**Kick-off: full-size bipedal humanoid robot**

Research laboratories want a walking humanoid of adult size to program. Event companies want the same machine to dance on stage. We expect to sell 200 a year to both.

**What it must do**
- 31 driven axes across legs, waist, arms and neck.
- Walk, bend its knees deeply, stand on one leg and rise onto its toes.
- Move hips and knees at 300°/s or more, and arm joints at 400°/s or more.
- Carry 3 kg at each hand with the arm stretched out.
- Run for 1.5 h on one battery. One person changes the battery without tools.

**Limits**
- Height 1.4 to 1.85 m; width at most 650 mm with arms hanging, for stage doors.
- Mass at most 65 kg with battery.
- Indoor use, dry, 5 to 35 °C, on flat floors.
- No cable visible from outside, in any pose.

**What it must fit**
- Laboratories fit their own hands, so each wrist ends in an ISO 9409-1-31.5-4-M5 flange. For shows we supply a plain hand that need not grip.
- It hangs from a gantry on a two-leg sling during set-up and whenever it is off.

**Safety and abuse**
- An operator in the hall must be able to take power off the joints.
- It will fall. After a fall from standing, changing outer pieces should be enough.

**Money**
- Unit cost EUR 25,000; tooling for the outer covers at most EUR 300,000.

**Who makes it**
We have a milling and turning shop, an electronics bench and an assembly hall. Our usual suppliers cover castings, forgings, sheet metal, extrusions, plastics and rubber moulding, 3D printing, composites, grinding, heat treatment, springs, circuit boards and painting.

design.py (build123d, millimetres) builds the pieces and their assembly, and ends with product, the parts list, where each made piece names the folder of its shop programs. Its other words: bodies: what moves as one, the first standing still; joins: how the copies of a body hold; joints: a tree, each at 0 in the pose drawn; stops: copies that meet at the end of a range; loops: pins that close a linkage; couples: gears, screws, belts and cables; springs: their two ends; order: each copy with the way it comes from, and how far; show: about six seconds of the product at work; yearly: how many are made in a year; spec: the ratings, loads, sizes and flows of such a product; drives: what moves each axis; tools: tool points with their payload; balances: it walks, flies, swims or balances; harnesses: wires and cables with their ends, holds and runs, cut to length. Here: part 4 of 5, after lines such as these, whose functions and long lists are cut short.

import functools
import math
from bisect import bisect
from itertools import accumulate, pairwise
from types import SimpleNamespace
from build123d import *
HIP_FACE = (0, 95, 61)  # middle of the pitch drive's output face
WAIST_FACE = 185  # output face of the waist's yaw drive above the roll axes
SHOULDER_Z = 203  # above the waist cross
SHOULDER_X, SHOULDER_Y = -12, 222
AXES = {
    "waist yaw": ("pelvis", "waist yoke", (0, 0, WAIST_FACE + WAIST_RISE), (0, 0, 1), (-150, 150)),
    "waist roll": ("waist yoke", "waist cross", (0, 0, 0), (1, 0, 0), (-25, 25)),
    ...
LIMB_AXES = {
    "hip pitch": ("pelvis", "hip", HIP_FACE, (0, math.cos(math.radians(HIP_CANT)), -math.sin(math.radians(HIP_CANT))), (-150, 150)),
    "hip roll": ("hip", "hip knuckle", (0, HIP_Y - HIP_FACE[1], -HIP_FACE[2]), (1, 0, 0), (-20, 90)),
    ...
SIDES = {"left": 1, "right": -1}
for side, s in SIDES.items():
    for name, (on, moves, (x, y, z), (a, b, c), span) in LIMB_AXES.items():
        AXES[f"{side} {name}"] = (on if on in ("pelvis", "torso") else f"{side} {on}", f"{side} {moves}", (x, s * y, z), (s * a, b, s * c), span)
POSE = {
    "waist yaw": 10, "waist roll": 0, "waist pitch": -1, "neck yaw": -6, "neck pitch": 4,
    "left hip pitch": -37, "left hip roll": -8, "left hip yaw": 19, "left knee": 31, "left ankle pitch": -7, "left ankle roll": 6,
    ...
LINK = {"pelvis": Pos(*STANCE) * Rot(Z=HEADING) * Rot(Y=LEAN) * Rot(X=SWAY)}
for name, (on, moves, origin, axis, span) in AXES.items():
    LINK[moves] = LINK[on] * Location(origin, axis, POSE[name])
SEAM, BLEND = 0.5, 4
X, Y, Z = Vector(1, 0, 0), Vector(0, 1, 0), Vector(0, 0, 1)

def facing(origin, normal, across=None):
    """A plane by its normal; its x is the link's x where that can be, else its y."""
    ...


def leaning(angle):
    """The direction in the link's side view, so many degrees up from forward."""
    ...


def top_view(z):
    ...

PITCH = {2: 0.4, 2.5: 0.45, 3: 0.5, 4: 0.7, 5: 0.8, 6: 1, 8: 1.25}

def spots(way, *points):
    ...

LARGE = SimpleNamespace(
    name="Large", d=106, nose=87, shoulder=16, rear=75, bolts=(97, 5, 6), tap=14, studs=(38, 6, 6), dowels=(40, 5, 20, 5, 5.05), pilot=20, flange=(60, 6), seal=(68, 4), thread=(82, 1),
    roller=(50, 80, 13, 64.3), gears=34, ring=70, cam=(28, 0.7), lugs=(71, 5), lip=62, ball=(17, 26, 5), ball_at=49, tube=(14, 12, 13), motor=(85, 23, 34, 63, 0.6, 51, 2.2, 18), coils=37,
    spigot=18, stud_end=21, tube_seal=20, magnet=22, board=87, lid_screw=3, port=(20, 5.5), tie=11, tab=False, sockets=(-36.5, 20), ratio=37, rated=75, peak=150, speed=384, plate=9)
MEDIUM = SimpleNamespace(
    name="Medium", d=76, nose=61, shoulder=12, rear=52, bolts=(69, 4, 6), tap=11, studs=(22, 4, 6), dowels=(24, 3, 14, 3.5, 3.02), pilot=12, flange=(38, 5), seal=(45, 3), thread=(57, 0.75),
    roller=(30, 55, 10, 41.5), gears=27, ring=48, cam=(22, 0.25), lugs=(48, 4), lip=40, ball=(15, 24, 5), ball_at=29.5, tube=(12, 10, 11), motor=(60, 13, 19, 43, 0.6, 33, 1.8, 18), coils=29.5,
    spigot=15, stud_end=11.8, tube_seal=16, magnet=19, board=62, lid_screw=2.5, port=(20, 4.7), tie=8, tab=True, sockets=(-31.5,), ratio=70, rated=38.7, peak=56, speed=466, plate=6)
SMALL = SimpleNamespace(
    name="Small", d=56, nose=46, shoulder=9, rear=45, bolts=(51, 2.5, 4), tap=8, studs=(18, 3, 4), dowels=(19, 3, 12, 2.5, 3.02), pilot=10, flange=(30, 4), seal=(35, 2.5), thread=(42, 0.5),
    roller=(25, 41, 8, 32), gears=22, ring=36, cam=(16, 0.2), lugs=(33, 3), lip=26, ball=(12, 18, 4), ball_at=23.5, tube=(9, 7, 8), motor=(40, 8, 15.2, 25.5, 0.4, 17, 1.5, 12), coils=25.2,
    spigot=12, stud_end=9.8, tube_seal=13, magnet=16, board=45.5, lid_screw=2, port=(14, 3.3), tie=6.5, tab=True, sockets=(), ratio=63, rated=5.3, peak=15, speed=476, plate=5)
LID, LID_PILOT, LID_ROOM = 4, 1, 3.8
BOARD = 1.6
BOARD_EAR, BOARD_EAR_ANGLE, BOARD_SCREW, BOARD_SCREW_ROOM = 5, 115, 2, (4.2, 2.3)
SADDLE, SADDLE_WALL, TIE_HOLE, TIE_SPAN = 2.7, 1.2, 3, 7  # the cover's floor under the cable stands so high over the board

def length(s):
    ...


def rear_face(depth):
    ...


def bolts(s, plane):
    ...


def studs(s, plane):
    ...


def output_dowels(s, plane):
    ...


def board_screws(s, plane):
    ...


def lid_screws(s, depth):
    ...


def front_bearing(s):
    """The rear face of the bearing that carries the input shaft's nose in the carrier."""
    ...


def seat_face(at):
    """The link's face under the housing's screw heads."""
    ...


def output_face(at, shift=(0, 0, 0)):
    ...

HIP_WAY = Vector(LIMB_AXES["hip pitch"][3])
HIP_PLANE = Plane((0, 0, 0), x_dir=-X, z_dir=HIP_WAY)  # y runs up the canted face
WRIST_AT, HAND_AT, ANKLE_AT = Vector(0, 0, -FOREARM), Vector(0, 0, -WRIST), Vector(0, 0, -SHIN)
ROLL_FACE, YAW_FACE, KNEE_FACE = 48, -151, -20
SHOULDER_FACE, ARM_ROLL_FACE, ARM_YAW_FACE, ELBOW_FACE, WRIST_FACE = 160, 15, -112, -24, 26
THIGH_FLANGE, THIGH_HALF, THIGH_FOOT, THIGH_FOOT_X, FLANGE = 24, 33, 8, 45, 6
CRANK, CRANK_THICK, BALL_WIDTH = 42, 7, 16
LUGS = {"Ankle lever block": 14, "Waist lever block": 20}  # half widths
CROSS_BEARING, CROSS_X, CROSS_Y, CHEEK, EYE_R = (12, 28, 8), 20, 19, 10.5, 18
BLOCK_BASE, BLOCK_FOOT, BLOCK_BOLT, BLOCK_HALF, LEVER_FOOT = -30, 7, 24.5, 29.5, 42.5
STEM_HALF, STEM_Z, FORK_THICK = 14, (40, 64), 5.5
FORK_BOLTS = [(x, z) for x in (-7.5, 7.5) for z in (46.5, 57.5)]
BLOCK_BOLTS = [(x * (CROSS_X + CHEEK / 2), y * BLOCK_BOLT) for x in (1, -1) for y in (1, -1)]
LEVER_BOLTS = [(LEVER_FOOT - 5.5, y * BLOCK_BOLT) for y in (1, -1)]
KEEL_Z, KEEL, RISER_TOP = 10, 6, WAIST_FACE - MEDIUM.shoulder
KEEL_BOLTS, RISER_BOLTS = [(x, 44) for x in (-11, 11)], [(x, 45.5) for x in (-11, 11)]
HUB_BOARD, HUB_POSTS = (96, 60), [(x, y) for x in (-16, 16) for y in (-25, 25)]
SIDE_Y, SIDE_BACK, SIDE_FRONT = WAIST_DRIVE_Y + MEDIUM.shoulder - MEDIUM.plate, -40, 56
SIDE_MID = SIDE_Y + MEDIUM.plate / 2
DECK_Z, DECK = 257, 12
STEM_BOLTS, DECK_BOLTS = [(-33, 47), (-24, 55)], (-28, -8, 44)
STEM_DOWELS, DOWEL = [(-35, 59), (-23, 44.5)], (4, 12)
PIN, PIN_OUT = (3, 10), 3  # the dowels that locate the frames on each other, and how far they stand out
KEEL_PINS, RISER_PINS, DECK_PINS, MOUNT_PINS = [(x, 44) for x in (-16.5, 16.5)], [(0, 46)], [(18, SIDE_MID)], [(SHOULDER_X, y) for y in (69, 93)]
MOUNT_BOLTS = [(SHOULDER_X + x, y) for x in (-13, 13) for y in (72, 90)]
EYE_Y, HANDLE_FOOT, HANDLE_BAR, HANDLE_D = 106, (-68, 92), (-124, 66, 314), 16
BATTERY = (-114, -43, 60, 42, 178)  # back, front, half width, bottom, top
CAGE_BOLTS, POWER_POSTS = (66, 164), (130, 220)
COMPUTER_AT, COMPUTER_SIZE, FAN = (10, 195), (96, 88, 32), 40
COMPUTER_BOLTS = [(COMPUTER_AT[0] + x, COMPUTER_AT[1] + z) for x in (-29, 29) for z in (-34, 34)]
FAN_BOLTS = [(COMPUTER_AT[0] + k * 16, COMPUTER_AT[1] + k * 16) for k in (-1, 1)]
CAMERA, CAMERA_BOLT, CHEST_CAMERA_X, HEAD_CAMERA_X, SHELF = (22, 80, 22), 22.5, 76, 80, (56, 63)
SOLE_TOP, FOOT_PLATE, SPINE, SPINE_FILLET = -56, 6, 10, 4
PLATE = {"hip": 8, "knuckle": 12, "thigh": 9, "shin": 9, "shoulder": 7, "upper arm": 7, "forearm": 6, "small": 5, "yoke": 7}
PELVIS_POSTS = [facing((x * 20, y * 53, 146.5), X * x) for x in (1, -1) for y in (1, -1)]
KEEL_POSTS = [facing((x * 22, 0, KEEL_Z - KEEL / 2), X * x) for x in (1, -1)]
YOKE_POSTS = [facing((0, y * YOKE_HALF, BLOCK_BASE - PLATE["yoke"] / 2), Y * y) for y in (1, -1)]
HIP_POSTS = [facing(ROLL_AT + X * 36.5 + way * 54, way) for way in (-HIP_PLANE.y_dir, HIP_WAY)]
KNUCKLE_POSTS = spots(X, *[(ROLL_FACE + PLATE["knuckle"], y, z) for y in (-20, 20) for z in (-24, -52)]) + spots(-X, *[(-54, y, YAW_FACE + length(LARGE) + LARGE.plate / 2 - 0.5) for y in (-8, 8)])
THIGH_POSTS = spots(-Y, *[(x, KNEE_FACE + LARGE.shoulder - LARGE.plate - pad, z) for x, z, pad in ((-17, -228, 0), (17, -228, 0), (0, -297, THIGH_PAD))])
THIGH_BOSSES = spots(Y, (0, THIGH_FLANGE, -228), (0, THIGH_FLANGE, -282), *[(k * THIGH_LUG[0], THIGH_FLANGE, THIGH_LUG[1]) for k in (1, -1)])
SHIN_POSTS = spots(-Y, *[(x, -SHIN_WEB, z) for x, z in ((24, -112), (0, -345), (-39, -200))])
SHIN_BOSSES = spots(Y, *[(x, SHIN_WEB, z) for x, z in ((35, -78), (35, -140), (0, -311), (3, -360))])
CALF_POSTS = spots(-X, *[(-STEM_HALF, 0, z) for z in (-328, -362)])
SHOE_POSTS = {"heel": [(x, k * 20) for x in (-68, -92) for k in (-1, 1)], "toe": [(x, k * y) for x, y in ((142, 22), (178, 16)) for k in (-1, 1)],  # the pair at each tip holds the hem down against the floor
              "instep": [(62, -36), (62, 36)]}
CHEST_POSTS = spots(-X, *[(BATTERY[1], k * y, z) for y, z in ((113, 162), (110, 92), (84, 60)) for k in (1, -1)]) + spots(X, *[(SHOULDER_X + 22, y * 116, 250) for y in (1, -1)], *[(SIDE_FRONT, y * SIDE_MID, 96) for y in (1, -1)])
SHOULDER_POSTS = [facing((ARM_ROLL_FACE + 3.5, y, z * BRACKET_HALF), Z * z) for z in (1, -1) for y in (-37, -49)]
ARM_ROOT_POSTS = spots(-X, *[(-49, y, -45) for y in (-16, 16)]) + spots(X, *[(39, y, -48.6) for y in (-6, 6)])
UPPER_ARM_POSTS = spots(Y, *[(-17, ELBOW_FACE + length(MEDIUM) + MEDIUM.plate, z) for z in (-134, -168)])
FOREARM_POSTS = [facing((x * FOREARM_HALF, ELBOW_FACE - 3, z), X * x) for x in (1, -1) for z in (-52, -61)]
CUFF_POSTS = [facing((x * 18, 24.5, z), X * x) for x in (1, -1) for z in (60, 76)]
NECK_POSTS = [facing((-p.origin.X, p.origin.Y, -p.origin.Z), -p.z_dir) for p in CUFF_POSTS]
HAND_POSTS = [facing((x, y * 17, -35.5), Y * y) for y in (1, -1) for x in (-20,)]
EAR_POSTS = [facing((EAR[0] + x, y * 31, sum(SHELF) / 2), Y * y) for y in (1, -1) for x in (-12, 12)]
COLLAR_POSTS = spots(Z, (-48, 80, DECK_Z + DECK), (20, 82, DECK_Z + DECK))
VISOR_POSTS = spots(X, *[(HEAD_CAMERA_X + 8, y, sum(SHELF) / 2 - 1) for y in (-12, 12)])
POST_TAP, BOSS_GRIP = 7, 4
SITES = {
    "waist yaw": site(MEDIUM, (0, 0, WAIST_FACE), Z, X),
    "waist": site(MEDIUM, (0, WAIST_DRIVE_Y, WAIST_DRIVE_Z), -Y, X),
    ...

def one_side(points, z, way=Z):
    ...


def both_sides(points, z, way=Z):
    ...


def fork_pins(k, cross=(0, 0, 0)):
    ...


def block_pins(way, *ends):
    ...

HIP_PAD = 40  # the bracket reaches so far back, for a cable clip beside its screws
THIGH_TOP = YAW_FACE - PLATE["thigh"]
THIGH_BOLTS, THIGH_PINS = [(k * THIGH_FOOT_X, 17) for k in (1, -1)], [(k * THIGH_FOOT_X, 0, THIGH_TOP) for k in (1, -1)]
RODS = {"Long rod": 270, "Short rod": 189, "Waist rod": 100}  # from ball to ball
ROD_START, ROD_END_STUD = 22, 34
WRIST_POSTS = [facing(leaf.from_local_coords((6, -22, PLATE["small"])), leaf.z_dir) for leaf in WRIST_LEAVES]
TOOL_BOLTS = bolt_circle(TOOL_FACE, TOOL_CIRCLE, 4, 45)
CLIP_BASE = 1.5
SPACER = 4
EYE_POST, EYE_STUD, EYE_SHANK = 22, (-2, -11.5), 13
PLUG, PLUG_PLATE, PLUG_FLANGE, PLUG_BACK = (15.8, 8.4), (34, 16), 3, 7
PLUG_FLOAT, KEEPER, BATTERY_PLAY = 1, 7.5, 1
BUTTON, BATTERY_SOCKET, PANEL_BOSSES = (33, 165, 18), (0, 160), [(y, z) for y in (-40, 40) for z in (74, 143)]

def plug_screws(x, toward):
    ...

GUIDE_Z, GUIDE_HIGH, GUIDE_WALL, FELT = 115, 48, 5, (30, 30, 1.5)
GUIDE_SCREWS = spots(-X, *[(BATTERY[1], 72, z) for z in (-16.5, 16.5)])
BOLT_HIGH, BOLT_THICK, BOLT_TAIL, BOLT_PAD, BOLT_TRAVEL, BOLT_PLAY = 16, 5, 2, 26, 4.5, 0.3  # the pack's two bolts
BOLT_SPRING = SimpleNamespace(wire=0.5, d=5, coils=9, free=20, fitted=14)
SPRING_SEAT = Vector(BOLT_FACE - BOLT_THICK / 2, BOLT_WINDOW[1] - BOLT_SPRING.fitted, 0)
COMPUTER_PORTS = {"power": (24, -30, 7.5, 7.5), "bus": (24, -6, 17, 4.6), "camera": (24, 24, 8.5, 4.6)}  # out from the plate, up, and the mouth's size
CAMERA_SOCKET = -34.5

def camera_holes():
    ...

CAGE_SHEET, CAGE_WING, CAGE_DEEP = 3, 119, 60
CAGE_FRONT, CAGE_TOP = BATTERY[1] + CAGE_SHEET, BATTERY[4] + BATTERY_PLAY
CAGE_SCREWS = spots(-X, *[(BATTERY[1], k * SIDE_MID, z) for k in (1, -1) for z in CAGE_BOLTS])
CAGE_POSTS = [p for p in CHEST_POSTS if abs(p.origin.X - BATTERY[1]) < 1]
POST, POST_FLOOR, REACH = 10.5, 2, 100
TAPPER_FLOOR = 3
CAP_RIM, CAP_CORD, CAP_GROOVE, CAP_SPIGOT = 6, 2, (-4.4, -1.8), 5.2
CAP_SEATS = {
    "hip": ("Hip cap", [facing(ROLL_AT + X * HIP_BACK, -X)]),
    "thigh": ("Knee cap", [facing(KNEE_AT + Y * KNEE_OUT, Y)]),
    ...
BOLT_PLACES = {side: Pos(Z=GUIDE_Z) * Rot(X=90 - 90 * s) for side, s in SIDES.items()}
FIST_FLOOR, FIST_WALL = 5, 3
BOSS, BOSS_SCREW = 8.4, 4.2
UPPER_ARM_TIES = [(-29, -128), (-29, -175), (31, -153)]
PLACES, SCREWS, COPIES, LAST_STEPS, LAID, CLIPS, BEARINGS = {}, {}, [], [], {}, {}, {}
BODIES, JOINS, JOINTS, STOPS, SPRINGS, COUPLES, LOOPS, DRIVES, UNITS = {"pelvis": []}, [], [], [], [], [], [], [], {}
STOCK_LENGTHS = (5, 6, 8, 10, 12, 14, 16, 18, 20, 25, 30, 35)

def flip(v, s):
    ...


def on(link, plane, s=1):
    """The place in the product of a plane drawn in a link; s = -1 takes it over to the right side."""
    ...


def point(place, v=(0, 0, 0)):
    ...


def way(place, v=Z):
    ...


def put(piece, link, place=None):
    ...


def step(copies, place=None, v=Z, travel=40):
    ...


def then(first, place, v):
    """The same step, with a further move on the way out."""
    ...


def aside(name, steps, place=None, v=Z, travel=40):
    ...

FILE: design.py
def screws(kind, m, long, link, places):
    piece = f"{kind} screw {'M' * (kind != 'Tapping')}{m}x{long}"
    SCREWS[piece] = {"bought": {"Cap": "ISO4762 M", "Flat": "ISO10642 M", "Button": "ISO7380 M", "Tapping": "TAPPING "}[kind] + f"{m}x{long}", "finish": "blackened steel"}
    return step([put(piece, link, p) for p in places], places[0], travel=long + 2)


def dowels(size, link, holder, places):
    """Pressed into the holder. places: of their inner ends."""
    piece = "Dowel {}x{}".format(*size)
    SCREWS[piece] = {"bought": "hardened dowel pin {} m6 x {}, steel, ISO 8734".format(*size), "material": "hardened steel, 60 HRC", "finish": "ground steel", "grams": round(0.0062 * size[0] ** 2 * size[1], 1)}
    pins = [put(piece, link, p) for p in places]
    JOINS.extend([pin, holder, "press"] for pin in pins)
    return step(pins, places[0], travel=size[1] + 2)


def pins(link, holder, planes, s=1):
    return dowels(PIN, link, holder, [on(link, p.offset(PIN_OUT - PIN[1]), s) for p in planes])


def longest(room):
    return max(v for v in STOCK_LENGTHS if v <= room - 0.5)


def fit_drive(name, at, s, fixed, moving, out, joint=None, sense=1):
    """Builds one drive aside and bolts its housing to the fixed link. out: the place of its output, which turns with the moving link."""
    size, place, rotor = at.size, on(fixed, at.plane, s), name + " rotor"
    part = lambda piece, link, where=place: put(f"{size.name} {piece}", link, where)
    housing, lock, seal, stator, cover = (part(p, fixed) for p in ("drive housing", "drive lock ring", "drive seal", "stator", "drive cover"))
    ring, carrier, sun = part("gear ring", fixed), part("gear carrier", moving, out), part("gear sun", rotor)
    rollers = [part("roller outer ring", fixed), part("roller inner ring", moving, out)]
    nose, balls = ([part(f"{kind} outer ring", seat, place * Pos(Z=z)), part(f"{kind} inner ring", rotor, place * Pos(Z=z))] for kind, seat, z in (("gear bearing", moving, front_bearing(size)), ("ball", fixed, -size.ball_at - size.ball[2])))
    flange, tube, liner, output_ring = (part(p, moving, out) for p in ("drive flange", "drive tube", "drive liner", "output encoder ring"))
    spacer, hub, magnets, rotor_ring, tube_seal = (part(p, rotor) for p in ("rotor spacer", "rotor hub", "rotor", "rotor encoder ring", "tube seal"))
    board = put(f"{'Elbow' if name.endswith('elbow') else size.name} drive board", fixed, place * rear_face(size.rear - BOARD).location)  # the elbow's also carries the wrist's fuse
    front, rear = (place, Z, length(size) + 5), (place, -Z, length(size))
    pinned = [step([carrier, *nose]), dowels(size.dowels[1:3], moving, carrier, [out * p.location for p in output_dowels(size, top_view(size.dowels[3] - size.dowels[2]))])]  # with the bare carrier on the anvil
    steps = [step(housing), step([ring, sun], *front), *aside(name + " carrier", pinned, *front), step(rollers, *front), step(lock, *front),
             step(balls, *rear), step(spacer, *rear), step(stator, *rear),  # bearings and rotor are pressed while an anvil backs the shaft through the carrier's bore
             *aside(rotor, [step(hub), step(magnets, *front), step(rotor_ring, *rear)], *rear),
             *aside(name + " flange", [step(flange), step(tube, *rear), step(liner, *front)], *front), step(seal, *front), step(tube_seal, *rear), step(output_ring, *rear),
             step(board, *rear), screws("Cap", BOARD_SCREW, 6, fixed, [place * p.location for p in board_screws(size, rear_face(size.rear))]),
             step(cover, *rear), screws("Cap", size.lid_screw, 8, fixed, [place * p.location for p in lid_screws(size, length(size) - size.lid_screw - 0.1)])]
    JOINS.extend([[stator, housing, "glue"], [seal, lock, "press"], [flange, carrier, "glue"], [tube, flange, "press"], [liner, tube, "press"], [output_ring, tube, "glue"], [hub, sun, "press"], [magnets, hub, "glue"], [rotor_ring, hub, "glue"],
                  [board, stator, "solder"], [tube_seal, hub, "press"], [balls[0], ring, "glue"], *([copy, seat, "press"] for copy, seat in zip(balls[1:] + nose, (sun, carrier, sun)))])
    axis = next(j["axis"] for j in JOINTS if j["name"] == (joint or name))
    JOINTS.append({"name": rotor, "type": "hinge", "on": fixed, "moves": rotor, "at": point(place), "axis": axis})
    COUPLES.append({"follows": rotor, "drive": joint or name, "ratio": -sense * size.ratio, "between": [sun, carrier], "unit": True})
    UNITS[name] = SimpleNamespace(size=size, place=place, board=board, cover=cover, motor=[stator, magnets])
    grip = at.plate + LID * at.rear
    return [*aside(name + " drive", steps, place, Z if at.rear else -Z, size.shoulder + 4), screws("Cap", size.bolts[1], longest(grip + size.tap), fixed, [on(fixed, p, s) for p in bolts(size, seat_face(at))])]


def fit_axis(side, axis):
    """The drive that turns an axis directly."""
    name, at, s = f"{side} {axis}".strip(), SITES[axis], SIDES.get(side, 1)
    parent, child, origin, _, _ = AXES[name]
    sense = -1 if axis in ("shoulder roll", "wrist bend") else 1  # these two ride on the link that they turn
    fixed, moving = (parent, child)[::sense]
    out = on(moving, output_face(at, flip(origin, s) * sense), s)
    steps = fit_drive(name, at, s, fixed, moving, out, sense=sense)
    UNITS[name].out, UNITS[name].moving = out, moving
    DRIVES.append({"joint": name, "by": UNITS[name].motor, "rated": at.size.rated, "peak": at.size.peak, "speed": at.size.speed, "brake": False})
    return steps


def output_screws(name, thick):
    unit = UNITS[name]
    size = unit.size
    return screws("Flat", size.studs[1], longest(thick + size.stud_end), unit.moving, [unit.out * p.location for p in studs(size, top_view(thick))])


def on_output(name, copy, thick):
    return [step(copy, UNITS[name].out, Z, 8), output_screws(name, thick)]


def fit_bearing(link, cross, cross_link, shoulder, k):
    """It is pressed onto the bare cross by its inner ring, with the far journal on the anvil."""
    place = on(cross_link, facing(shoulder * k, shoulder.normalized() * k))
    rings = [put("Cross bearing outer ring", link, place), put("Cross bearing inner ring", cross_link, place)]
    JOINS.append([rings[1], cross, "press"])
    BEARINGS[link, k] = rings[0], place
    return step(rings, place, Z, 12)


def over_bearing(holder, link, k):
    """The cheek or block slides over its bearing by hand, with retaining compound, so that no force goes through the balls."""
    ring, place = BEARINGS[link, k]
    JOINS.append([ring, holder, "glue"])
    return step(holder, place, Z, 12)


LEVERS = {-1: "Ankle lever block", 1: "Waist lever block"}


def ball_spread(lever):
    return LUGS[LEVERS[lever]] + BALL_WIDTH / 2


def fit_cross(base, link, fork, lever):
    """The cross on its two blocks; lever: 1 if the rods pull in front of it, -1 behind."""
    cross = put("Cross", link)
    steps = [step(cross), *(fit_bearing(outer, cross, link, axis * reach, k) for outer, axis, reach in ((base, X, CROSS_X), (fork, Y, CROSS_Y)) for k in (1, -1))]
    for piece, k in ((LEVERS[lever], lever), ("Pillow block", -lever)):
        holder = put(piece, base, LINK[base] * Rot(Z=90 - 90 * k))
        steps += [over_bearing(holder, base, k), pins(base, holder, block_pins(-Z, k))]
    return [*aside(link, steps, LINK[base], Z, 10), screws("Cap", 5, 14 if lever > 0 else 16, base, [LINK[base] * Pos(lever * x, y, BLOCK_BASE + BLOCK_FOOT) for x, y in BLOCK_BOLTS + LEVER_BOLTS])]


def fit_fork(link, stem):
    steps, centre = [], ANKLE_AT * ("shin" in link)
    for k in (1, -1):
        place = LINK[link] * Pos(centre) * Rot(Z=90 - 90 * k)
        steps.append(pins(link, stem, fork_pins(k, centre)))
        pushed = over_bearing(put("Fork cheek", link, place), link, k)
        steps.append(then(pushed, place, Z * 40) if link == "torso" else pushed)
        steps.append(screws("Cap", 5, 14, link, [place * facing((x, CROSS_Y + FORK_THICK, z), Y).location for x, z in FORK_BOLTS]))
    return steps


def fit_crank(name, at, s, link, far, lever, piece):
    """A drive whose crank and rod work on the lever block of the far link. Gives the steps for drive and crank, for the rod's upper end, and for its lower end."""
    centre, out = flip(at.plane.origin, s), flip(at.plane.z_dir, s)
    hand, between, crank, bar = math.copysign(1, centre.Y), RODS[piece], name + " crank", name + " rod"
    low = on(far, facing((lever * CRANK, hand * ball_spread(lever), 0), Y * hand))
    hub = on(link, Plane(centre, X * lever, out))
    x, y, z = point(hub.inverse(), low.position) - Z * (CRANK_THICK + BALL_WIDTH / 2)
    spread = math.acos((x * x + y * y + z * z + CRANK**2 - between**2) / (2 * CRANK * math.hypot(x, y)))
    LINK[crank] = hub * Rot(Z=math.degrees(math.atan2(y, x) - math.copysign(spread, y)))
    high = LINK[crank] * Pos(CRANK, 0, CRANK_THICK + BALL_WIDTH / 2)
    along = (high.position - low.position).normalized()
    LINK[bar] = Plane(high.position, (way(high) + way(low) * math.copysign(1, way(high).dot(way(low)))).cross(along), along).location
    JOINTS.append({"name": crank, "type": "hinge", "on": link, "moves": crank, "at": hub.position, "axis": way(hub)})
    JOINTS.append({"name": bar, "type": "ball", "on": crank, "moves": bar, "at": high.position, "axis": along})
    LOOPS.append({"between": [bar, far], "type": "ball", "at": low.position})
    drive = fit_drive(name, at, s, link, crank, LINK[crank], crank)
    UNITS[name].out, UNITS[name].moving = LINK[crank], crank
    steps = [step(put(piece, bar))]
    for end, ball, carrier in ((LINK[bar], high, crank), (LINK[bar] * Pos(Z=-between) * Rot(Y=180), low, far)):
        steps += aside(f"{bar} end {len(steps)}", [step([put("Rod end", bar, end), put("Rod end ball", carrier, ball)]), step(put("Jam nut", bar, end * Pos(Z=-ROD_START)), end, -Z, 18)], end, Z, 15)
    return (drive + on_output(name, put("Crank", crank), CRANK_THICK), [*aside(bar, steps, high, Z, 6), screws("Button", 6, 22, crank, [high * Pos(Z=BALL_WIDTH / 2)])], [screws("Button", 6, 25, far, [low * Pos(Z=BALL_WIDTH / 2)])])


def paired(lever, pitch, roll, first, second):
    """Two cranks moving together give pitch; against each other, roll."""
    share = ball_spread(lever) / CRANK  # both motors work both axes; each is listed under one
    for joint, other, unit, arm in ((pitch, roll, first, 1), (roll, pitch, second, share)):
        DRIVES.append({"joint": joint, "with": other, "by": UNITS[unit].motor, "rated": int(2 * MEDIUM.rated * arm), "peak": int(2 * MEDIUM.peak * arm), "speed": MEDIUM.speed, "brake": False})


def fit_leg(side):
    s, hand = SIDES[side], side.title()
    hip, knuckle, thigh, shin, cross, foot = (f"{side} {link}" for link in ("hip", "hip knuckle", "thigh", "shin", "ankle cross", "foot"))
    turn = Rot(Z=90 - 90 * s)
    steps = [step(half := put("Pelvis half", "pelvis", LINK["pelvis"] * turn)), pins("pelvis", half, one_side(KEEL_PINS, KEEL_Z, -Z), s), pins("pelvis", half, one_side(RISER_PINS, RISER_TOP), s), *fit_axis(side, "hip pitch")]
    steps.append(fit_clip(f"{side} hip pitch", "pelvis", UNITS[f"{side} hip pitch"].cover, on("pelvis", hip_pitch_back(17, -18, X + HIP_PLANE.y_dir), s), 5))
    steps += on_output(f"{side} hip pitch", put(f"{hand} hip bracket", hip), PLATE["hip"]) + fit_axis(side, "hip roll") + fit_shells(side, "hip")
    steps += aside(knuckle, [step(put("Hip knuckle", knuckle)), *fit_axis(side, "hip yaw")], LINK[knuckle], X, 130) + [output_screws(f"{side} hip roll", PLATE["knuckle"])]
    plate = put("Thigh plate", thigh, LINK[thigh] * turn)
    steps += aside(f"{side} thigh plate", [step(plate), pins(thigh, plate, spots(-Z, *THIGH_PINS))], LINK[thigh], -Z, 8) + [output_screws(f"{side} hip yaw", PLATE["thigh"])]
    steps += [step(put("Thigh frame", thigh, LINK[thigh] * turn), LINK[thigh], -Z, 8), then(screws("Cap", 6, 16, thigh, [on(thigh, p) for p in both_sides(THIGH_BOLTS, THIGH_TOP - THIGH_FOOT, -Z)]), LINK[thigh], Y * s * 120), *fit_axis(side, "knee")]
    steps += on_output(f"{side} knee", stem := put(f"{hand} shin frame", shin), PLATE["shin"])
    cranks = [fit_crank(f"{side} {name}", SITES[name], s, shin, foot, -1, piece) for name, piece in (("upper calf", "Long rod"), ("lower calf", "Short rod"))]
    steps += cranks[0][0] + cranks[1][0] + aside(foot, [step(put("Foot plate", foot)), *fit_cross(foot, cross, shin, -1), *fit_shells(side, "foot")], LINK[shin], -Z, 20) + fit_fork(shin, stem)
    paired(-1, *(f"{side} {name}" for name in ("ankle pitch", "ankle roll", "upper calf", "lower calf")))
    for _, upper, lower in cranks:
        steps += upper + lower
    return steps + fit_shells(side, "hip knuckle") + fit_shells(side, "thigh") + fit_shells(side, "shin")


def fit_arm(side):
    s, hand = SIDES[side], side.title()
    shoulder, root, upper, fore, cuff, wrist, palm = (f"{side} {link}" for link in ("shoulder", "arm root", "upper arm", "forearm", "cuff", "wrist", "hand"))
    turn = Rot(Z=90 - 90 * s)
    steps = [step(mount := put("Shoulder mount", "torso", LINK["torso"] * Pos(SHOULDER_X, 0, SHOULDER_Z) * turn)), pins("torso", mount, one_side(MOUNT_PINS, DECK_Z), s), *fit_axis(side, "shoulder pitch")]
    steps += on_output(f"{side} shoulder pitch", put("Shoulder bracket", shoulder, LINK[shoulder] * Rot(X=90 - 90 * s)), PLATE["shoulder"]) + fit_shells(side, "shoulder")
    steps += aside(root, [step(put("Arm root frame", root)), *fit_axis(side, "shoulder yaw"), *fit_axis(side, "shoulder roll")], LINK[root], -X, 70) + [output_screws(f"{side} shoulder roll", PLATE["shoulder"])]
    steps += on_output(f"{side} shoulder yaw", put(f"{hand} upper arm frame", upper), PLATE["upper arm"]) + fit_axis(side, "elbow")
    steps += aside(fore, [step(put("Forearm frame", fore, LINK[fore] * turn)), *fit_axis(side, "wrist twist")], LINK[fore], -Y * s, 70) + [output_screws(f"{side} elbow", PLATE["forearm"])]
    steps += on_output(f"{side} wrist twist", put("Swivel frame", cuff, LINK[cuff] * turn), PLATE["small"]) + fit_axis(side, "wrist pitch") + fit_shells(side, "cuff")
    steps += on_output(f"{side} wrist pitch", put(f"{hand} wrist link", wrist), PLATE["small"])
    steps += aside(palm, [step(put("Hand frame", palm)), *fit_axis(side, "wrist bend"), *fit_shells(side, "hand")], LINK[palm], -X, 60) + [output_screws(f"{side} wrist bend", PLATE["small"])]
    for link in ("wrist", "arm root", "forearm", "upper arm"):
        steps += fit_shells(side, link)
    return steps


def fit_robot():
    pelvis, torso = LINK["pelvis"], LINK["torso"]
    for name, (parent, child, origin, axis, span) in AXES.items():
        JOINTS.append({"name": name, "type": "hinge", "on": parent, "moves": child, "at": LINK[child].position, "axis": way(LINK[child], axis), "range": [v - POSE[name] for v in span]})
    steps = [step(put("Pelvis keel", "pelvis")), *fit_hub()]
    for side, s in SIDES.items():
        leg, lowered = aside(f"{side} leg", fit_leg(side), pelvis, Z, PIN_OUT + 0.5)
        steps += [leg, then(lowered, pelvis, Y * s * 150), then(screws("Cap", 4, 14, "pelvis", [on("pelvis", p, s) for p in one_side(KEEL_BOLTS, KEEL_Z - KEEL, -Z)]), pelvis, X * -120)]
    steps += [fit_clip("trunk foot", "pelvis", UNITS["left hip pitch"].cover, on("pelvis", hip_pitch_back(-24, -20, X * 0.4 - HIP_PLANE.y_dir)), 6),
              *aside("pelvis deck", [step(put("Pelvis deck", "pelvis")), *fit_axis("", "waist yaw")], pelvis, Z, 60), screws("Flat", 5, 16, "pelvis", [on("pelvis", p) for p in both_sides(RISER_BOLTS, RISER_TOP + MEDIUM.plate)])]
    steps += on_output("waist yaw", put("Waist yoke", "waist yoke"), PLATE["yoke"]) + fit_shells("", "waist yoke") + fit_cross("waist yoke", "waist cross", "torso", 1)
    steps += [step(stem := put("Waist stem", "torso"), torso), *fit_fork("torso", stem)]
    for side, s in SIDES.items():
        dowels = [put("Dowel", "torso", on("torso", facing((x, SIDE_Y + MEDIUM.plate, z), -Y), s)) for x, z in STEM_DOWELS]
        JOINS.extend([dowel, stem, "press"] for dowel in dowels)
        steps.append(step(dowels, torso, Y * s, 10))
        drive, upper, lower = fit_crank(f"{side} waist", SITES["waist"], s, "torso", "waist yoke", 1, "Waist rod")
        plate = put("Torso side", "torso", torso * Pos(Y=(s - 1) * SIDE_MID))
        steps += aside(f"{side} side", [step(plate), pins("torso", plate, one_side(DECK_PINS, DECK_Z), s), *drive, *upper, *fit_computer(s)], torso, Y * s, 60) + lower
        steps.append(screws("Cap", 6, 20, "torso", [on("torso", facing((x, SIDE_Y + MEDIUM.plate, z), Y), s) for x, z in STEM_BOLTS]))
    paired(1, "waist pitch", "waist roll", "left waist", "right waist")
    sunk = DECK_Z + DECK - 6
    steps += aside("shoulder deck", [step(put("Shoulder deck", "torso")), *fit_axis("", "neck yaw"), *fit_camera("torso")], torso, Z, 50)
    steps += [screws("Cap", 4, 16, "torso", [on("torso", p) for p in both_sides([(x, SIDE_MID) for x in DECK_BOLTS], sunk)]), *fit_power()]
    for side, s in SIDES.items():
        arm, raised = aside(f"{side} arm", fit_arm(side), torso, -Z, PIN_OUT + 0.5)
        steps += [arm, then(raised, torso, Y * s * 80), screws("Cap", 5, 20, "torso", [on("torso", p, s) for p in one_side(MOUNT_BOLTS, sunk)])]
    steps += on_output("neck yaw", put("Swivel frame", "neck", LINK["neck"] * Rot(Y=180)), PLATE["small"]) + fit_axis("", "neck pitch")
    steps += aside("head", [step(frame := put("Head frame", "head")), *fit_camera("head"), fit_clip("head camera top", "head", frame, on("head", Plane((8, -24, SHELF[1]), -X, Z)))], LINK["head"], -Y, 70) + [output_screws("neck pitch", PLATE["small"])]
    for link in ("pelvis", "neck", "torso", "head"):
        steps += fit_shells("", link)
    return steps + LAST_STEPS


CLIP_SEATS = {  # x is the cable's way
    "hip": Plane(HIP_PLANE.from_local_coords((HIP_PAD - 7.5, 6, PLATE["hip"])), HIP_PLANE.x_dir - 2 * HIP_PLANE.y_dir, HIP_WAY),
    "hip knuckle": Plane((ROLL_FACE + PLATE["knuckle"], 0, -44), -Z, X), "thigh": Plane((19, KNEE_FACE + LARGE.shoulder, -237), -Z, Y), "shin": Plane((18, KNEE_FACE - PLATE["shin"], -55), -Z, -Y),
    "shoulder": Plane((ARM_ROLL_FACE + PLATE["shoulder"], -24, 0), Y, X), "upper arm": Plane((0, ELBOW_FACE + length(MEDIUM), -160), -Z, -Y), "forearm": Plane((0, ELBOW_FACE - PLATE["forearm"], -62), -Z, -Y),
    "cuff": Plane((0, 21, 58), -Z, -Y), "wrist": Plane((19, -WRIST_FACE - PLATE["small"], -28), leaning(-35), -Y), "neck": Plane((0, 21, -58), Z, -Y),
}
TURNED_ROUND = {"right shoulder": Rot(X=180), "right cuff": Rot(Z=180)}  # these take the left arm's covers
LIGHT_LINKS = ("forearm", "cuff", "wrist", "neck")  # their leads feed small drives only


def hip_pitch_back(u, v, along):
    """A clip's seat on the cover of the hip's pitch drive."""
    return Plane(Vector(HIP_FACE) + HIP_PLANE.from_local_coords((u, v, -length(LARGE) - LID_PILOT)), along, -HIP_WAY)


def fit_clip(cable, link, frame, seat, d=3):
    clip = put(f"Cable clip {d}", link, seat)
    CLIPS[cable] = {"by": clip, "at": point(seat, Z * (CLIP_BASE + d / 2)), "along": way(seat, X)}
    JOINS.append([clip, frame, "glue"])
    return step(clip, seat, Z, 8)


def in_wells(link, posts, s=1):
    return screws("Cap", 3, 5 if posts[0] in CAGE_POSTS else 6 if posts[0] in WRIST_POSTS else 8, link, [on(link, p.offset(POST_FLOOR), s) for p in posts])


def fit_shells(side, part):
    s, hand, link = SIDES.get(side, 1), side.title(), f"{side} {part}".strip()
    place, steps, fitted = LINK[link], [], []
    a, b = ("A", "B")[::s]

    def cover(piece, toward, posts=(), travel=70, link=link):
        fitted.append(put(piece, link, LINK[link] * TURNED_ROUND.get(link, Rot())))
        steps.append(step(fitted[-1], LINK[link], flip(toward, s), travel))
        if own := [p for p in posts if p.z_dir.dot(toward) > 0.9]:
            steps.append(in_wells(link, own, s) | {"travel": 30 if part == "forearm" else 10})

    def leg_shells(bosses, posts):
        cover(f"{hand} {part} outer shell", Y)
        steps.append(screws("Tapping", BOSS_SCREW, 16, link, [on(link, facing(p.origin - Y * BOSS_GRIP, -Y), s) for p in bosses]) | {"travel": 60})
        cover(f"{hand} {part} inner shell", -Y, posts)

    def pair(first, second, toward, posts, travel=70):
        cover(first, toward, posts, travel)
        cover(second, -toward, posts, travel)

    if part in CLIP_SEATS:
        frame = next(c for c in BODIES[link] if c.rpartition("-")[0].endswith(("frame", "bracket", "knuckle", "link")))
        steps.append(fit_clip(link, link, frame, on(link, CLIP_SEATS[part], s), 3 if part in LIGHT_LINKS else 5))
    LAID[link] = COPIES[-1]
    if part == "hip":
        cover(f"{hand} hip cover", -X, travel=125)
        steps += [screws("Flat", 3, 8, link, [on(link, p.offset(POST_FLOOR), s)]) for p in HIP_POSTS]
    elif part == "hip knuckle":
        pair("Knuckle front shell", "Knuckle back shell", X, KNUCKLE_POSTS, 100)
    elif part == "thigh":
        leg_shells(THIGH_BOSSES, THIGH_POSTS)
    elif part == "shin":
        leg_shells(SHIN_BOSSES, SHIN_POSTS)
        cover("Calf cover", -X, CALF_POSTS, 50)
    elif part == "foot":
        for name, posts in SHOE_POSTS.items():
            cover(f"{name.title()} cover", Z, travel=80)
            steps.append(screws("Tapping", BOSS_SCREW, 16, link, [on(link, facing((x, y, SOLE_TOP + 3.5), -Z)) for x, y in posts]))
        cover("Sole", -Z, travel=10)
        JOINS.append([fitted[-1], BODIES[link][[c.startswith("Foot plate") for c in BODIES[link]].index(True)], "glue"])
    elif part == "shoulder":
        pair(f"Shoulder cover {a}", f"Shoulder cover {b}", Z, SHOULDER_POSTS)
    elif part == "arm root":
        pair("Arm root front cover", "Arm root back cover", X, ARM_ROOT_POSTS)
    elif part == "upper arm":
        pair(f"{hand} upper arm outer shell", f"{hand} upper arm inner shell", Y, UPPER_ARM_POSTS)
        steps.append(screws("Tapping", BOSS_SCREW, 16, link, [on(link, facing((x, -SEAM / 2 - TAPPER_FLOOR, z), -Y), s) for x, z in UPPER_ARM_TIES]))
    elif part == "forearm":
        pair(f"{hand} forearm front shell", f"{hand} forearm back shell", X, FOREARM_POSTS, 55)
    elif part == "cuff":  # of cuff and hand, the half that the wrist link bars goes on before it
        cover(f"Cuff cover {a}", X, CUFF_POSTS)
    elif part == "hand":
        cover(f"Hand cover {b}", -Y, HAND_POSTS, 40)
    elif part == "wrist":
        palm = f"{side} hand"
        cover(f"Cuff cover {b}", -X, CUFF_POSTS, link=f"{side} cuff")
        cover(f"Hand cover {a}", Y, HAND_POSTS, 40, palm)
        cover(f"{hand} wrist cover", X - Y, travel=20)
        steps += [in_wells(link, [p], s) for p in WRIST_POSTS]
        cover(f"{hand} fist", -Z, travel=10, link=palm)
        steps.append(screws("Cap", 5, 14, palm, [on(palm, p.offset(FIST_FLOOR)) for p in TOOL_BOLTS]))
    elif part == "waist yoke":
        cover("Waist cover", Z, travel=15)
        steps += [in_wells(link, [p]) | {"travel": 40} for p in YOKE_POSTS]
    elif part == "pelvis":
        pair("Pelvis front shell", "Pelvis back shell", X, PELVIS_POSTS + KEEL_POSTS, 90)
        cover("Light lens", -X, travel=10)
        JOINS.append([fitted[-1], fitted[-2], "glue"])
    elif part == "torso":
        cover("Upper back shell", -X, CHEST_POSTS[:4], 110)
        cover("Chest shell", X, CHEST_POSTS, 120)
        for name, k in SIDES.items():
            steps += [then(step(put(f"{name.title()} collar", link), place, Z, 8), place, Y * k * 70), in_wells(link, COLLAR_POSTS, k) | {"travel": 30}]
        steps += [step(put("Handle", link), place, Z, 30), then(screws("Cap", 8, 20, link, [on(link, p) for p in both_sides([HANDLE_FOOT], DECK_Z, -Z)]) | {"travel": 230}, place, X * -150)]
        cover("Lower back shell", -X, CHEST_POSTS[4:], 110)
        for piece, rise in (("Eye post", 0), ("Eye bolt", EYE_POST)):
            steps.append(step([put(piece, link, on(link, p)) for p in both_sides([(SHOULDER_X, EYE_Y)], DECK_Z + DECK + rise)], place, Z, 30))
        steps += fit_battery()
    elif part == "neck":
        pair("Neck front cover", "Neck back cover", X, NECK_POSTS)
    elif part == "head":
        pair("Left helmet", "Right helmet", Y, EAR_POSTS)
        cover("Visor", X, VISOR_POSTS, 50)
    name, seats = CAP_SEATS.get(part, (None, ()))
    for seat in seats:  # the caps go on last, once the cables under them are plugged
        at = on(link, seat, s)
        cap, ring = put(name, link, at), put(name + " ring", link, at * Pos(Z=CAP_GROOVE[0] + CAP_CORD / 2))
        LAST_STEPS.extend(aside(cap.lower().replace("-", " "), [step(cap), step(ring, at, -Z, 6)], at, Z, 10))
        JOINS.append([ring, cap, "press"])
        JOINS.extend([ring, shell, "snap"] for shell in (fitted if part == "hip" else [fitted[sum(seat.z_dir) < 0]]))
    return steps


def fit_battery():
    """Either bolt alone holds the pack, and a knock that would open one shuts the other."""
    torso = LINK["battery"] = LINK["torso"]
    pack, panel, bolts, springs = put("Battery", "battery"), put("Battery panel", "battery"), [], []
    names = [f"{side} battery bolt" for side in SIDES]
    JOINTS.append({"name": "battery", "type": "slide", "on": "torso", "moves": "battery", "at": point(torso, (BATTERY[1], 0, GUIDE_Z)), "axis": way(torso, -X), "range": [0, 90], "comes_out": True,
                   "after": dict.fromkeys(names, BOLT_TRAVEL), "holds_by": ["Battery bolt-1", "Battery guide-1"]})
    STOPS.append({"joint": "battery", "at": 0, "between": [pack, "Battery cage-1"]})
    for name, place in zip(names, (torso * p for p in BOLT_PLACES.values())):
        bolts.append(put("Battery bolt", name, place))
        springs.append(put("Bolt spring", "battery", place * facing(SPRING_SEAT, Y).location))
        JOINTS.append({"name": name, "type": "slide", "on": "battery", "moves": name, "at": point(place, SPRING_SEAT), "axis": way(place, -Y), "range": [0, BOLT_TRAVEL]})
        STOPS.extend({"joint": name, "at": at, "between": [bolts[-1], other]} for at, other in ((0, panel), (BOLT_TRAVEL, pack)))
        SPRINGS.append({"copy": springs[-1], "from": ["battery", point(place, SPRING_SEAT)], "to": [name, point(place, SPRING_SEAT + Y * BOLT_SPRING.fitted)]})
    JOINS.append([panel, pack, "glue"])
    return aside("battery", [step(panel), step(bolts, torso, X, 15), step(springs, torso, X, 30), step(pack, torso, X, 40)], torso, -X, 90)


def fit_board(piece, link, posts, spacer, high, screw):
    face = posts[0].z_dir
    middle = facing(sum((p.origin for p in posts), Vector()) / len(posts) + face * high, face)
    return [step([put(spacer, link, on(link, p)) for p in posts], LINK[link], face, 10), step(put(piece, link, on(link, middle)), LINK[link], face, 20), screws("Cap", 3, screw, link, [on(link, p.offset(high + BOARD)) for p in posts])]


def fit_hub():
    return fit_board("Hub board", "pelvis", spots(Z, *[(x, y, KEEL_Z) for x, y in HUB_POSTS]), "Spacer", SPACER, 10)


def fit_power():
    torso = LINK["torso"]
    cage = [step(sheet := put("Battery cage", "torso")), step(put("Battery plug", "torso"), torso, X, 15), step(put("Plug keeper", "torso"), torso, X, 15), screws("Cap", 3, 10, "torso", [on("torso", p) for p in plug_screws(CAGE_FRONT + KEEPER, X)]),
            fit_clip("network", "torso", sheet, on("torso", Plane((-54, 0, CAGE_TOP + CAGE_SHEET), -Y, Z))), fit_clip("trunk top", "torso", sheet, on("torso", Plane((CAGE_FRONT, 0, 116), -Z, X)), 6)]
    pads = [(sheet, facing((BATTERY[1] - 33, 0, CAGE_TOP), -Z))]
    for side, s in SIDES.items():
        place = torso * BOLT_PLACES[side]
        pads.append((put("Battery guide", "torso", place), facing((BATTERY[1] - 33, s * (BATTERY[2] + BATTERY_PLAY), GUIDE_Z), -Y * s)))
        cage += [step(pads[-1][0], torso, -X, 20), screws("Cap", 3, 8, "torso", [place * p.offset(GUIDE_WALL).location for p in GUIDE_SCREWS])]
    for holder, seat in pads:
        cage.append(step(pad := put("Felt pad", "torso", on("torso", seat)), torso, seat.z_dir, 10))
        JOINS.append([pad, holder, "glue"])
    return [fit_clip("chest camera", "torso", "Torso side-1", on("torso", Plane((-32, SIDE_Y, 242), -X, -Y))), fit_clip("head camera foot", "torso", "Torso side-2", on("torso", Plane((-33, -SIDE_Y, 212), -X, Y))),
            *fit_board("Power board", "torso", spots(X, *[(SIDE_FRONT, k * SIDE_MID, z) for k in (1, -1) for z in POWER_POSTS]), "Spacer", SPACER, 12), *aside("cage", cage, torso, -X, 20),
            screws("Flat", 3, 10, "torso", [on("torso", p) for p in CAGE_SCREWS])]


def fit_computer(s):
    (x, z), torso = COMPUTER_AT, LINK["torso"]
    inside = lambda points, y: [on("torso", facing((u, y, v), -Y), s) for u, v in points]
    return [step(put("Computer", "torso", on("torso", Plane((x, SIDE_Y + MEDIUM.plate, z), -X * s, Y), s)), torso, Y * s, 20), screws("Cap", 3, 12, "torso", inside(COMPUTER_BOLTS, SIDE_Y)),
            step(put("Fan", "torso", *inside([COMPUTER_AT], SIDE_Y)), torso, -Y * s, 15), screws("Cap", 3, 16, "torso", inside(FAN_BOLTS, SIDE_Y - 10))]


def fit_camera(link):
    base, grip = (facing((CHEST_CAMERA_X, 0, DECK_Z), -Z), DECK - 6) if link == "torso" else (facing((HEAD_CAMERA_X, 0, SHELF[1]), Z), SHELF[1] - SHELF[0])
    place = on(link, base)
    return [step(put("Depth camera", link, place), place, Z, 20), screws("Cap", 3, longest(grip + 6), link, [place * p.offset(grip).location for p in camera_holes()])]


ORDER = fit_robot()


# ---- Wiring. Supply and bus go from drive to drive, through the bores. A lead that twists is held on both sides of the bore.
CLIP = "clip"
TRUNK_FUSE, LIMB_FUSE, YAW_FUSE, WRIST_FUSE, NECK_FUSE = 25, 15, 10, 2.5, 2
HEAVY_PINS = ("+48V", "+48V", "GND", "GND", "CAN_H", "+48V", "+48V", "GND", "GND", "CAN_L")  # Micro-Fit 2x5: four 5 A contacts a pole
LIGHT_PINS = ("+48V", "GND", "CAN_H", "CAN_L")  # JST XA, 3 A, on the small drives
COLOURS = dict(zip(LIGHT_PINS, ("red", "black", "yellow", "green")))

LIMB_CABLES = {  # link: from, to, amps, and its way in the link
    "hip knuckle": ("hip roll.J1", "hip yaw.J2", LIMB_FUSE, [(60, 0, -2), (66, 0, -14), CLIP, (65, 0, -62), (58, 0, -71), (46, 0, -71.5)]),
    "thigh": ("hip yaw.J1", "knee.J2", LIMB_FUSE, [(0, 0, -168), (14, 2, -205), CLIP, (18, 12, -272), (14, 42, -300), (4, 57, -320), (0, 59, -334)]),
    "shin": ("knee.J1", "upper calf.J2", LIMB_FUSE, [(1, -29, -2), (8, -35, -16), CLIP, (14, -34, -88), (-3, -35, -120)]),
    "calf": ("upper calf.J1", "lower calf.J2", 8, [(-6, 27, -171), (-2, 35, -183), (9, 35, -208)]),
    "shoulder": ("shoulder pitch.J1", "shoulder roll.J1", LIMB_FUSE, [(1, -53, 0), (8, -47, 0), (19, -46, 0), (26, -40, 0), CLIP, (26, -7, 0), (20, -1, 0)]),
    "arm root": ("shoulder roll.J2", "shoulder yaw.J2", LIMB_FUSE, [(-41, 0, -38), (-38, 0, -48), (-33, 0, -56)]),
    "upper arm": ("shoulder yaw.J1", "elbow.J2", 10.5, [(0, 1, -122), (0, 18, -141), CLIP, (6, 29, -178), (10, 31, -192)]),
    "forearm": ("elbow.J1", "wrist twist.J2", WRIST_FUSE, [(0, -29, -2), (0, -33, -10), (0, -33, -40), CLIP, (0, -34, -76), (0, -28, -82)]),
    "cuff": ("wrist twist.J1", "wrist pitch.J2", 2.4, [(0, 1, 83), (0, 12, 72), CLIP, (0, 19, 42), (0, 21, 28)]),
    "wrist": ("wrist pitch.J1", "wrist bend.J1", 1.2, [(1, -31, -1), (6, -33.7, -7), (13, -33.7, -21), CLIP, (32.5, -32.5, -35), (33.7, -17, -43), (33.7, -6, -61), (31, -1, -67)]),
    "neck": ("neck yaw.J1", "neck pitch.J2", 1.2, [(0, 1, -83), (0, 12, -72), CLIP, (0, 19, -42), (0, 21, -28)]),
}
FREE_LENGTHS = {
    "hip pitch": [100], "hip": [62, 152, 33], "hip knuckle": [8.7, 150, 55], "thigh": [8.7, 185, 135], "shin": [8.7, 160, 95], "calf": [6.7, 135],
    "arm": [135], "shoulder": [6.7, 125, 100, 6.7], "arm root": [30], "upper arm": [6.7, 125, 41], "forearm": [12.5, 135, 26], "cuff": [5.4, 95, 34], "wrist": [5.4, 105, 120, 5.4],
    "neck": [5.4, 95, 34], "neck yaw": [65], "waist": [115], "waist link": [6.7, 205, 6.7], "waist yaw": [130], "trunk": [90, 105, 290, 45, 60],
    "battery": [71], "computer": [80], "fan": [41], "buses": [50], "network": [84, 84], "chest camera": [78, 92], "head camera": [45, 360, 90],
}
HARNESSES = []


def socket(name):
    unit, ref = name.split(".")
    if unit not in UNITS:
        return {"board": f"{unit} board-1", "ref": ref, "keyed": "label"}
    bench = unit.endswith(("hip yaw", "shoulder yaw")) or name.endswith(("wrist twist.J2", "wrist pitch.J1", "shoulder pitch.J2", "shoulder roll.J2", "neck yaw.J2"))  # these leads are plugged before the drive is closed
    return {"board": UNITS[unit].board, "ref": ref, "out": way(UNITS[unit].place, X), "keyed": "label", **({"after": UNITS[unit].board} if bench else {"fitted_in_place": True})}


def bore(unit):
    """From a drive's back to its output face."""
    return [point(unit.place, Z * z) for z in (-unit.size.rear, 10 - unit.size.rear, 0)]


def led(link, points, s=1):
    return [p if isinstance(p, str) else point(LINK[link], flip(p, s)) for p in points]


def harness(name, laid, ends, runs, holds=None, covers=None, **conductors):
    """Each run is its ends, holds and points in turn; the free lengths go in between."""
    lengths = iter(FREE_LENGTHS[name.removeprefix("left ").removeprefix("right ")])
    runs = [[*(v for stop in run[:-1] for v in ([stop, next(lengths)] if isinstance(stop, str) else [stop])), run[-1]] for run in runs]
    holds = (holds or {}) | {stop: CLIPS[name] for stop in runs[0] if stop is CLIP}
    covers = covers or ["twisted" * (len(conductors.get("wires", ())) >= 4)] * len(runs)
    runs = [{"via": run, "cover": cover} if cover else run for run, cover in zip(runs, covers)]
    HARNESSES.append({"name": name.capitalize(), "after": LAID[laid], "ends": ends, "holds": holds, "runs": runs, **conductors})


def drive_cable(name, laid, start, end, amps, points, supply=None, bus=None, holds=None):
    """Fine strands in thin PTFE walls, which keep their room in the bores. supply, bus: the branch's names, where it starts at a fuse."""
    holds, light = dict(holds or {}), UNITS[end.split(".")[0]].size is SMALL
    pins, gauges, bundle = (LIGHT_PINS, (24, 26), 2.2) if light else (HEAVY_PINS, (22, 26), 4.2)
    nets = ({"+48V": f"{supply}_48V>+48V"} if supply else {}) | {f"CAN_{line}": f"{bus}_{line}>CAN_{line}" for line in "HL" if bus}
    wires = [[nets.get(pin, pin), f"a.{k}", f"b.{k}", f"AWG{gauges['CAN' in pin]} PTFE flex {COLOURS[pin]}", 0.05 if "CAN" in pin else amps / pins.count(pin)] for k, pin in enumerate(pins, 1)]

    def through(socket_name, tie):
        """From a drive's first socket the lead is tied to the cover and goes down the bore."""
        unit = UNITS.get(socket_name.removesuffix(".J1"))
        if unit:
            holds[tie] = {"tie": unit.cover, "at": point(unit.place, (-unit.size.tie, 0, -unit.size.rear - SADDLE - bundle / 2)), "along": way(unit.place, X)} | ({"after": unit.cover} if "after" in socket(socket_name) else {})
        return [tie, *bore(unit)] if unit else []

    harness(name, laid, {"a": socket(start), "b": socket(end)}, [["a", *through(start, "first tie"), *points, *through(end, "last tie")[::-1], "b"]], holds, wires=wires)


def wire_limb(side, part):
    start, end, amps, points = LIMB_CABLES[part]
    name, link, start, end = (f"{side} {v}".strip() for v in (part, part.replace("calf", "shin"), start, end))
    drive_cable(name, link, start, end, amps, led(link, points, SIDES.get(side, 1)), "WRIST" * (part == "forearm"))
    if part == "shoulder":
        HARNESSES[-1]["ends"]["b"]["after"] = HARNESSES[-1]["holds"]["last tie"]["after"] = LAID[f"{side} arm root"]


def wire_hip(side, k):
    """The pitch drive has a branch of its own. That of the rest of the leg runs from the hub through its bore."""
    s, leg, pitch = SIDES[side], f"{side.upper()}_LEG", f"{side} hip pitch"
    drive_cable(pitch, "pelvis", f"Hub.J{3 + k}", f"{pitch}.J2", 13, led("pelvis", [(-36, 21, 44), (-58, 20, 62), (-60, 21, 84), (-50, 23, 93)], s), f"{side.upper()}_PITCH", leg)
    beyond_bore = [HIP_PLANE.from_local_coords(p) for p in ((1, 1, 10), (10, 9, 15), (24, 13, 13))]
    points = [*led("pelvis", [(-30, 9, 52)], s), "back", *led("pelvis", [hip_pitch_back(1, -1, X).offset(3).origin], s), *bore(UNITS[pitch]), *led(f"{side} hip", [*beyond_bore, CLIP, HIP_PLANE.from_local_coords((33, -4, 24))], s)]
    drive_cable(f"{side} hip", f"{side} hip", f"Hub.J{6 + k}", f"{side} hip roll.J2", LIMB_FUSE, points, leg, leg, {"back": CLIPS[pitch]})
    HARNESSES[-1]["ends"]["a"]["after"] = LAID["pelvis"]


def computer_port(s, port, toward, plug):
    out, up, _, _ = COMPUTER_PORTS[port]
    at = (COMPUTER_AT[0] + toward * COMPUTER_SIZE[0] / 2, s * (SIDE_Y + MEDIUM.plate + out), COMPUTER_AT[1] + up)
    return {"on": f"Computer-{1 + (s < 0)}", "by": plug, "at": point(LINK["torso"], at), "out": way(LINK["torso"], X * toward), "row": way(LINK["torso"])}


def camera_port(k):
    place = PLACES["Depth camera"][k]
    return {"on": f"Depth camera-{k + 1}", "by": "USB-C", "at": point(place, (-CAMERA[0] / 2, CAMERA_SOCKET, CAMERA[2] / 2)), "out": way(place, -X), "row": way(place, Y)}


def pair_of(nets, kind, amps):
    return [[net, f"a.{k}", f"b.{k}", f"{kind} {COLOURS.get(net, 'red')}", amps] for k, net in enumerate(nets, 1)]


def bus_wires(buses, ends="ab", wall="silicone"):
    return [[f"{bus}_{line}", f"{ends[0]}.{2 * k + n}", f"{ends[1]}.{2 * k + n}", f"AWG28 {wall} {COLOURS['CAN_' + line]}", 0.05] for k, bus in enumerate(buses) for n, line in enumerate("HL", 1)]


def wire_robot():
    torso, buses = LINK["torso"], ("LEFT_LEG", "RIGHT_LEG", "BODY", "LEFT_ARM", "RIGHT_ARM")
    lead = lambda name, a, b, points, s=1, **conductors: harness(name, "pelvis", {"a": a, "b": b}, [["a", *led("torso", points, s), "b"]], **conductors)
    for k, (side, s) in enumerate(SIDES.items()):
        arm = f"{side.upper()}_ARM"
        wire_hip(side, k)
        drive_cable(f"{side} arm", "pelvis", f"Power.J{5 + k}", f"{side} shoulder pitch.J2", LIMB_FUSE, led("torso", [(88, 34, 222), (84, 60, 221), (64, 92, 212), (36, 105, 204)], s), arm, arm)
        for part in list(LIMB_CABLES)[:-1]:
            wire_limb(side, part)
        lead(f"{side} computer", socket(f"Power.J{9 + k}"), computer_port(s, "power", 1, "Micro-Fit 2"), [(90, 48, 199), (94, 60, 184), (80, 72, 168)], s, wires=pair_of(("+12V", "GND"), "AWG20 silicone", 2.1))
        fan = {"on": f"Fan-{k + 1}", "by": "lead", "at": point(torso, (COMPUTER_AT[0] + FAN / 2, s * (SIDE_Y - 7), COMPUTER_AT[1] - 12)), "out": way(torso, X), "row": way(torso), "pitch": 1.2}
        lead(f"{side} fan", socket(f"Power.J{11 + k}"), fan, [(43, 26, 203), (39, 33, 189)], s, wires=pair_of(("FAN_12V", "GND"), "AWG26 silicone", 0.1))
    wire_limb("", "neck")
    drive_cable("waist yaw", "pelvis", "Hub.J5", "waist yaw.J2", 8, led("pelvis", [(46, -19, 45), (58, -14, 70), (56, -6, 115), (44, 0, 129)]), "WAIST", "BODY")
    drive_cable("waist", "pelvis", "Power.J7", "left waist.J2", LIMB_FUSE, led("torso", [(88, 34, 128), (82, 62, 116), (58, 88, 104), (42, 92, 100)]), "WAIST", "BODY")
    drive_cable("waist link", "pelvis", "left waist.J1", "right waist.J1", 8, [])
    drive_cable("neck yaw", "pelvis", "Power.J8", "neck yaw.J2", NECK_FUSE, led("torso", [(42, 2, 213), (37, 10, 212), (48, 16, 217), (55, 9, 223), (51, 1, 225)]), "NECK", "BODY")
    plug = {"on": "Battery plug-1", "by": "solder", "at": point(torso, (CAGE_FRONT + PLUG_FLOAT + PLUG_BACK, *BATTERY_SOCKET)), "out": way(torso, X), "row": way(torso, Y), "pitch": 7.2}
    lead("battery", plug, socket("Power.J1"), [], wires=pair_of(("GND", "VBAT"), "AWG12 silicone", 30))
    lead("buses", socket("Power.J4"), computer_port(1, "bus", 1, "JST GH 10"), [(76, 48, 183), (76, 66, 189)], wires=bus_wires(buses))
    lead("network", *(computer_port(s, "bus", -1, "JST GH 10") for s in (1, -1)), [(-54, 62, 194), CLIP, (-54, -62, 194)], wires=bus_wires(("ETHERNET_A", "ETHERNET_B")))
    usb = [{"kind": "USB robot cable", "d": 2.8, "from": "a", "to": "b", "amps": 0.4}]
    lead("chest camera", camera_port(0) | {"after": "Depth camera-1"}, computer_port(1, "camera", -1, "JST GH 5"), [CLIP, (-58, 42, 240), (-72, 56, 231), (-58, 71, 221)], cables=usb)
    down = ["head", *led("head", [(-26, -14, 60), (-38, -4, 30)]), *led("neck", [(-36, -4, -20), (-14, -3, -55), (0, -1, -80)]), *led("torso", [(26, 0, 232), (26, -1, 216), (10, -10, 198), (-12, -29, 205)]), "chest", *led("torso", [(-70, -50, 216), (-60, -71, 219)])]
    harness("head camera", "pelvis", {"a": camera_port(1), "b": computer_port(-1, "camera", -1, "JST GH 5") | {"fitted_in_place": True}}, [["a", *down, "b"]], {"head": CLIPS["head camera top"], "chest": CLIPS["head camera foot"]}, cables=usb)
    through = [*led("torso", [(-17, 0, 88), (0, 0, 62), (0, 0, 40), (0, 0, 0)]), *led("pelvis", [(0, 0, WAIST_FACE), (0, 0, 132), (10, 7, 104)])]
    ends = {key: socket(name) | {"fitted_in_place": name.startswith("Power")} for key, name in zip("abcd", ("Power.J2", "Hub.J1", "Power.J3", "Hub.J2"))}
    harness("trunk", "pelvis", ends, [["a", "top"], ["c", "top"], ["top", *through, "foot"], ["foot", "b"], ["foot", "d"]], {"top": CLIPS["trunk top"], "foot": CLIPS["trunk foot"]}, ["", "twisted", "twisted", "", "twisted"],
            wires=pair_of(("GND", "TRUNK_48V>+48V"), "AWG12 PTFE flex", TRUNK_FUSE) + bus_wires(buses[:3], "cd", "PTFE flex"))


wire_robot()


def dance(side, body_angles, leg, arm, other_arm):
    other = next(name for name in SIDES if name != side)
    angles = dict(zip(AXES, body_angles)) | {f"{side} {name}": v for name, v in zip(LIMB_AXES, leg + arm)} | {f"{other} {name}": v for name, v in zip(list(LIMB_AXES)[len(leg):], other_arm)}
    return {"move": {name: angle - POSE[name] for name, angle in (POSE | angles).items()}, "seconds": 2}


SHOW = [
    dance("right", (-25, -8, 8, -40, 12), (-60, 14, 0, 115, -30, 8), (25, 50, -30, 25, -50, 20, 20), (-70, 75, 20, 115, 60, -35, 25)),
    dance("left", (40, 8, -6, 40, -15), (-80, 18, 40, 70, 20, -10), (30, 70, -40, 20, -60, 30, -30), (-130, 35, 15, 40, 60, -45, -35)),
    {"move": dict.fromkeys(POSE, 0), "seconds": 2},
]


# ---- What each piece is
def made(material, finish, *names):
    return {name: {"folder": name.lower().replace(" ", "_"), "material": material, "finish": finish} for name in names}


def sided(*names):
    return [f"{side.title()} {name}" for name in names for side in SIDES]


def bought(name, material, finish, grams, **more):
    return {"bought": name, "material": material, "finish": finish, "grams": grams, **more}


def thread(male, d, pitch, start, end):
    return {"male": male, "d": d, "pitch": pitch, "from": start, "to": end}


def tapped_holes(planes, m, depth):
    return [thread(False, m, PITCH[m], p.origin, p.origin - p.z_dir * depth) for p in planes]
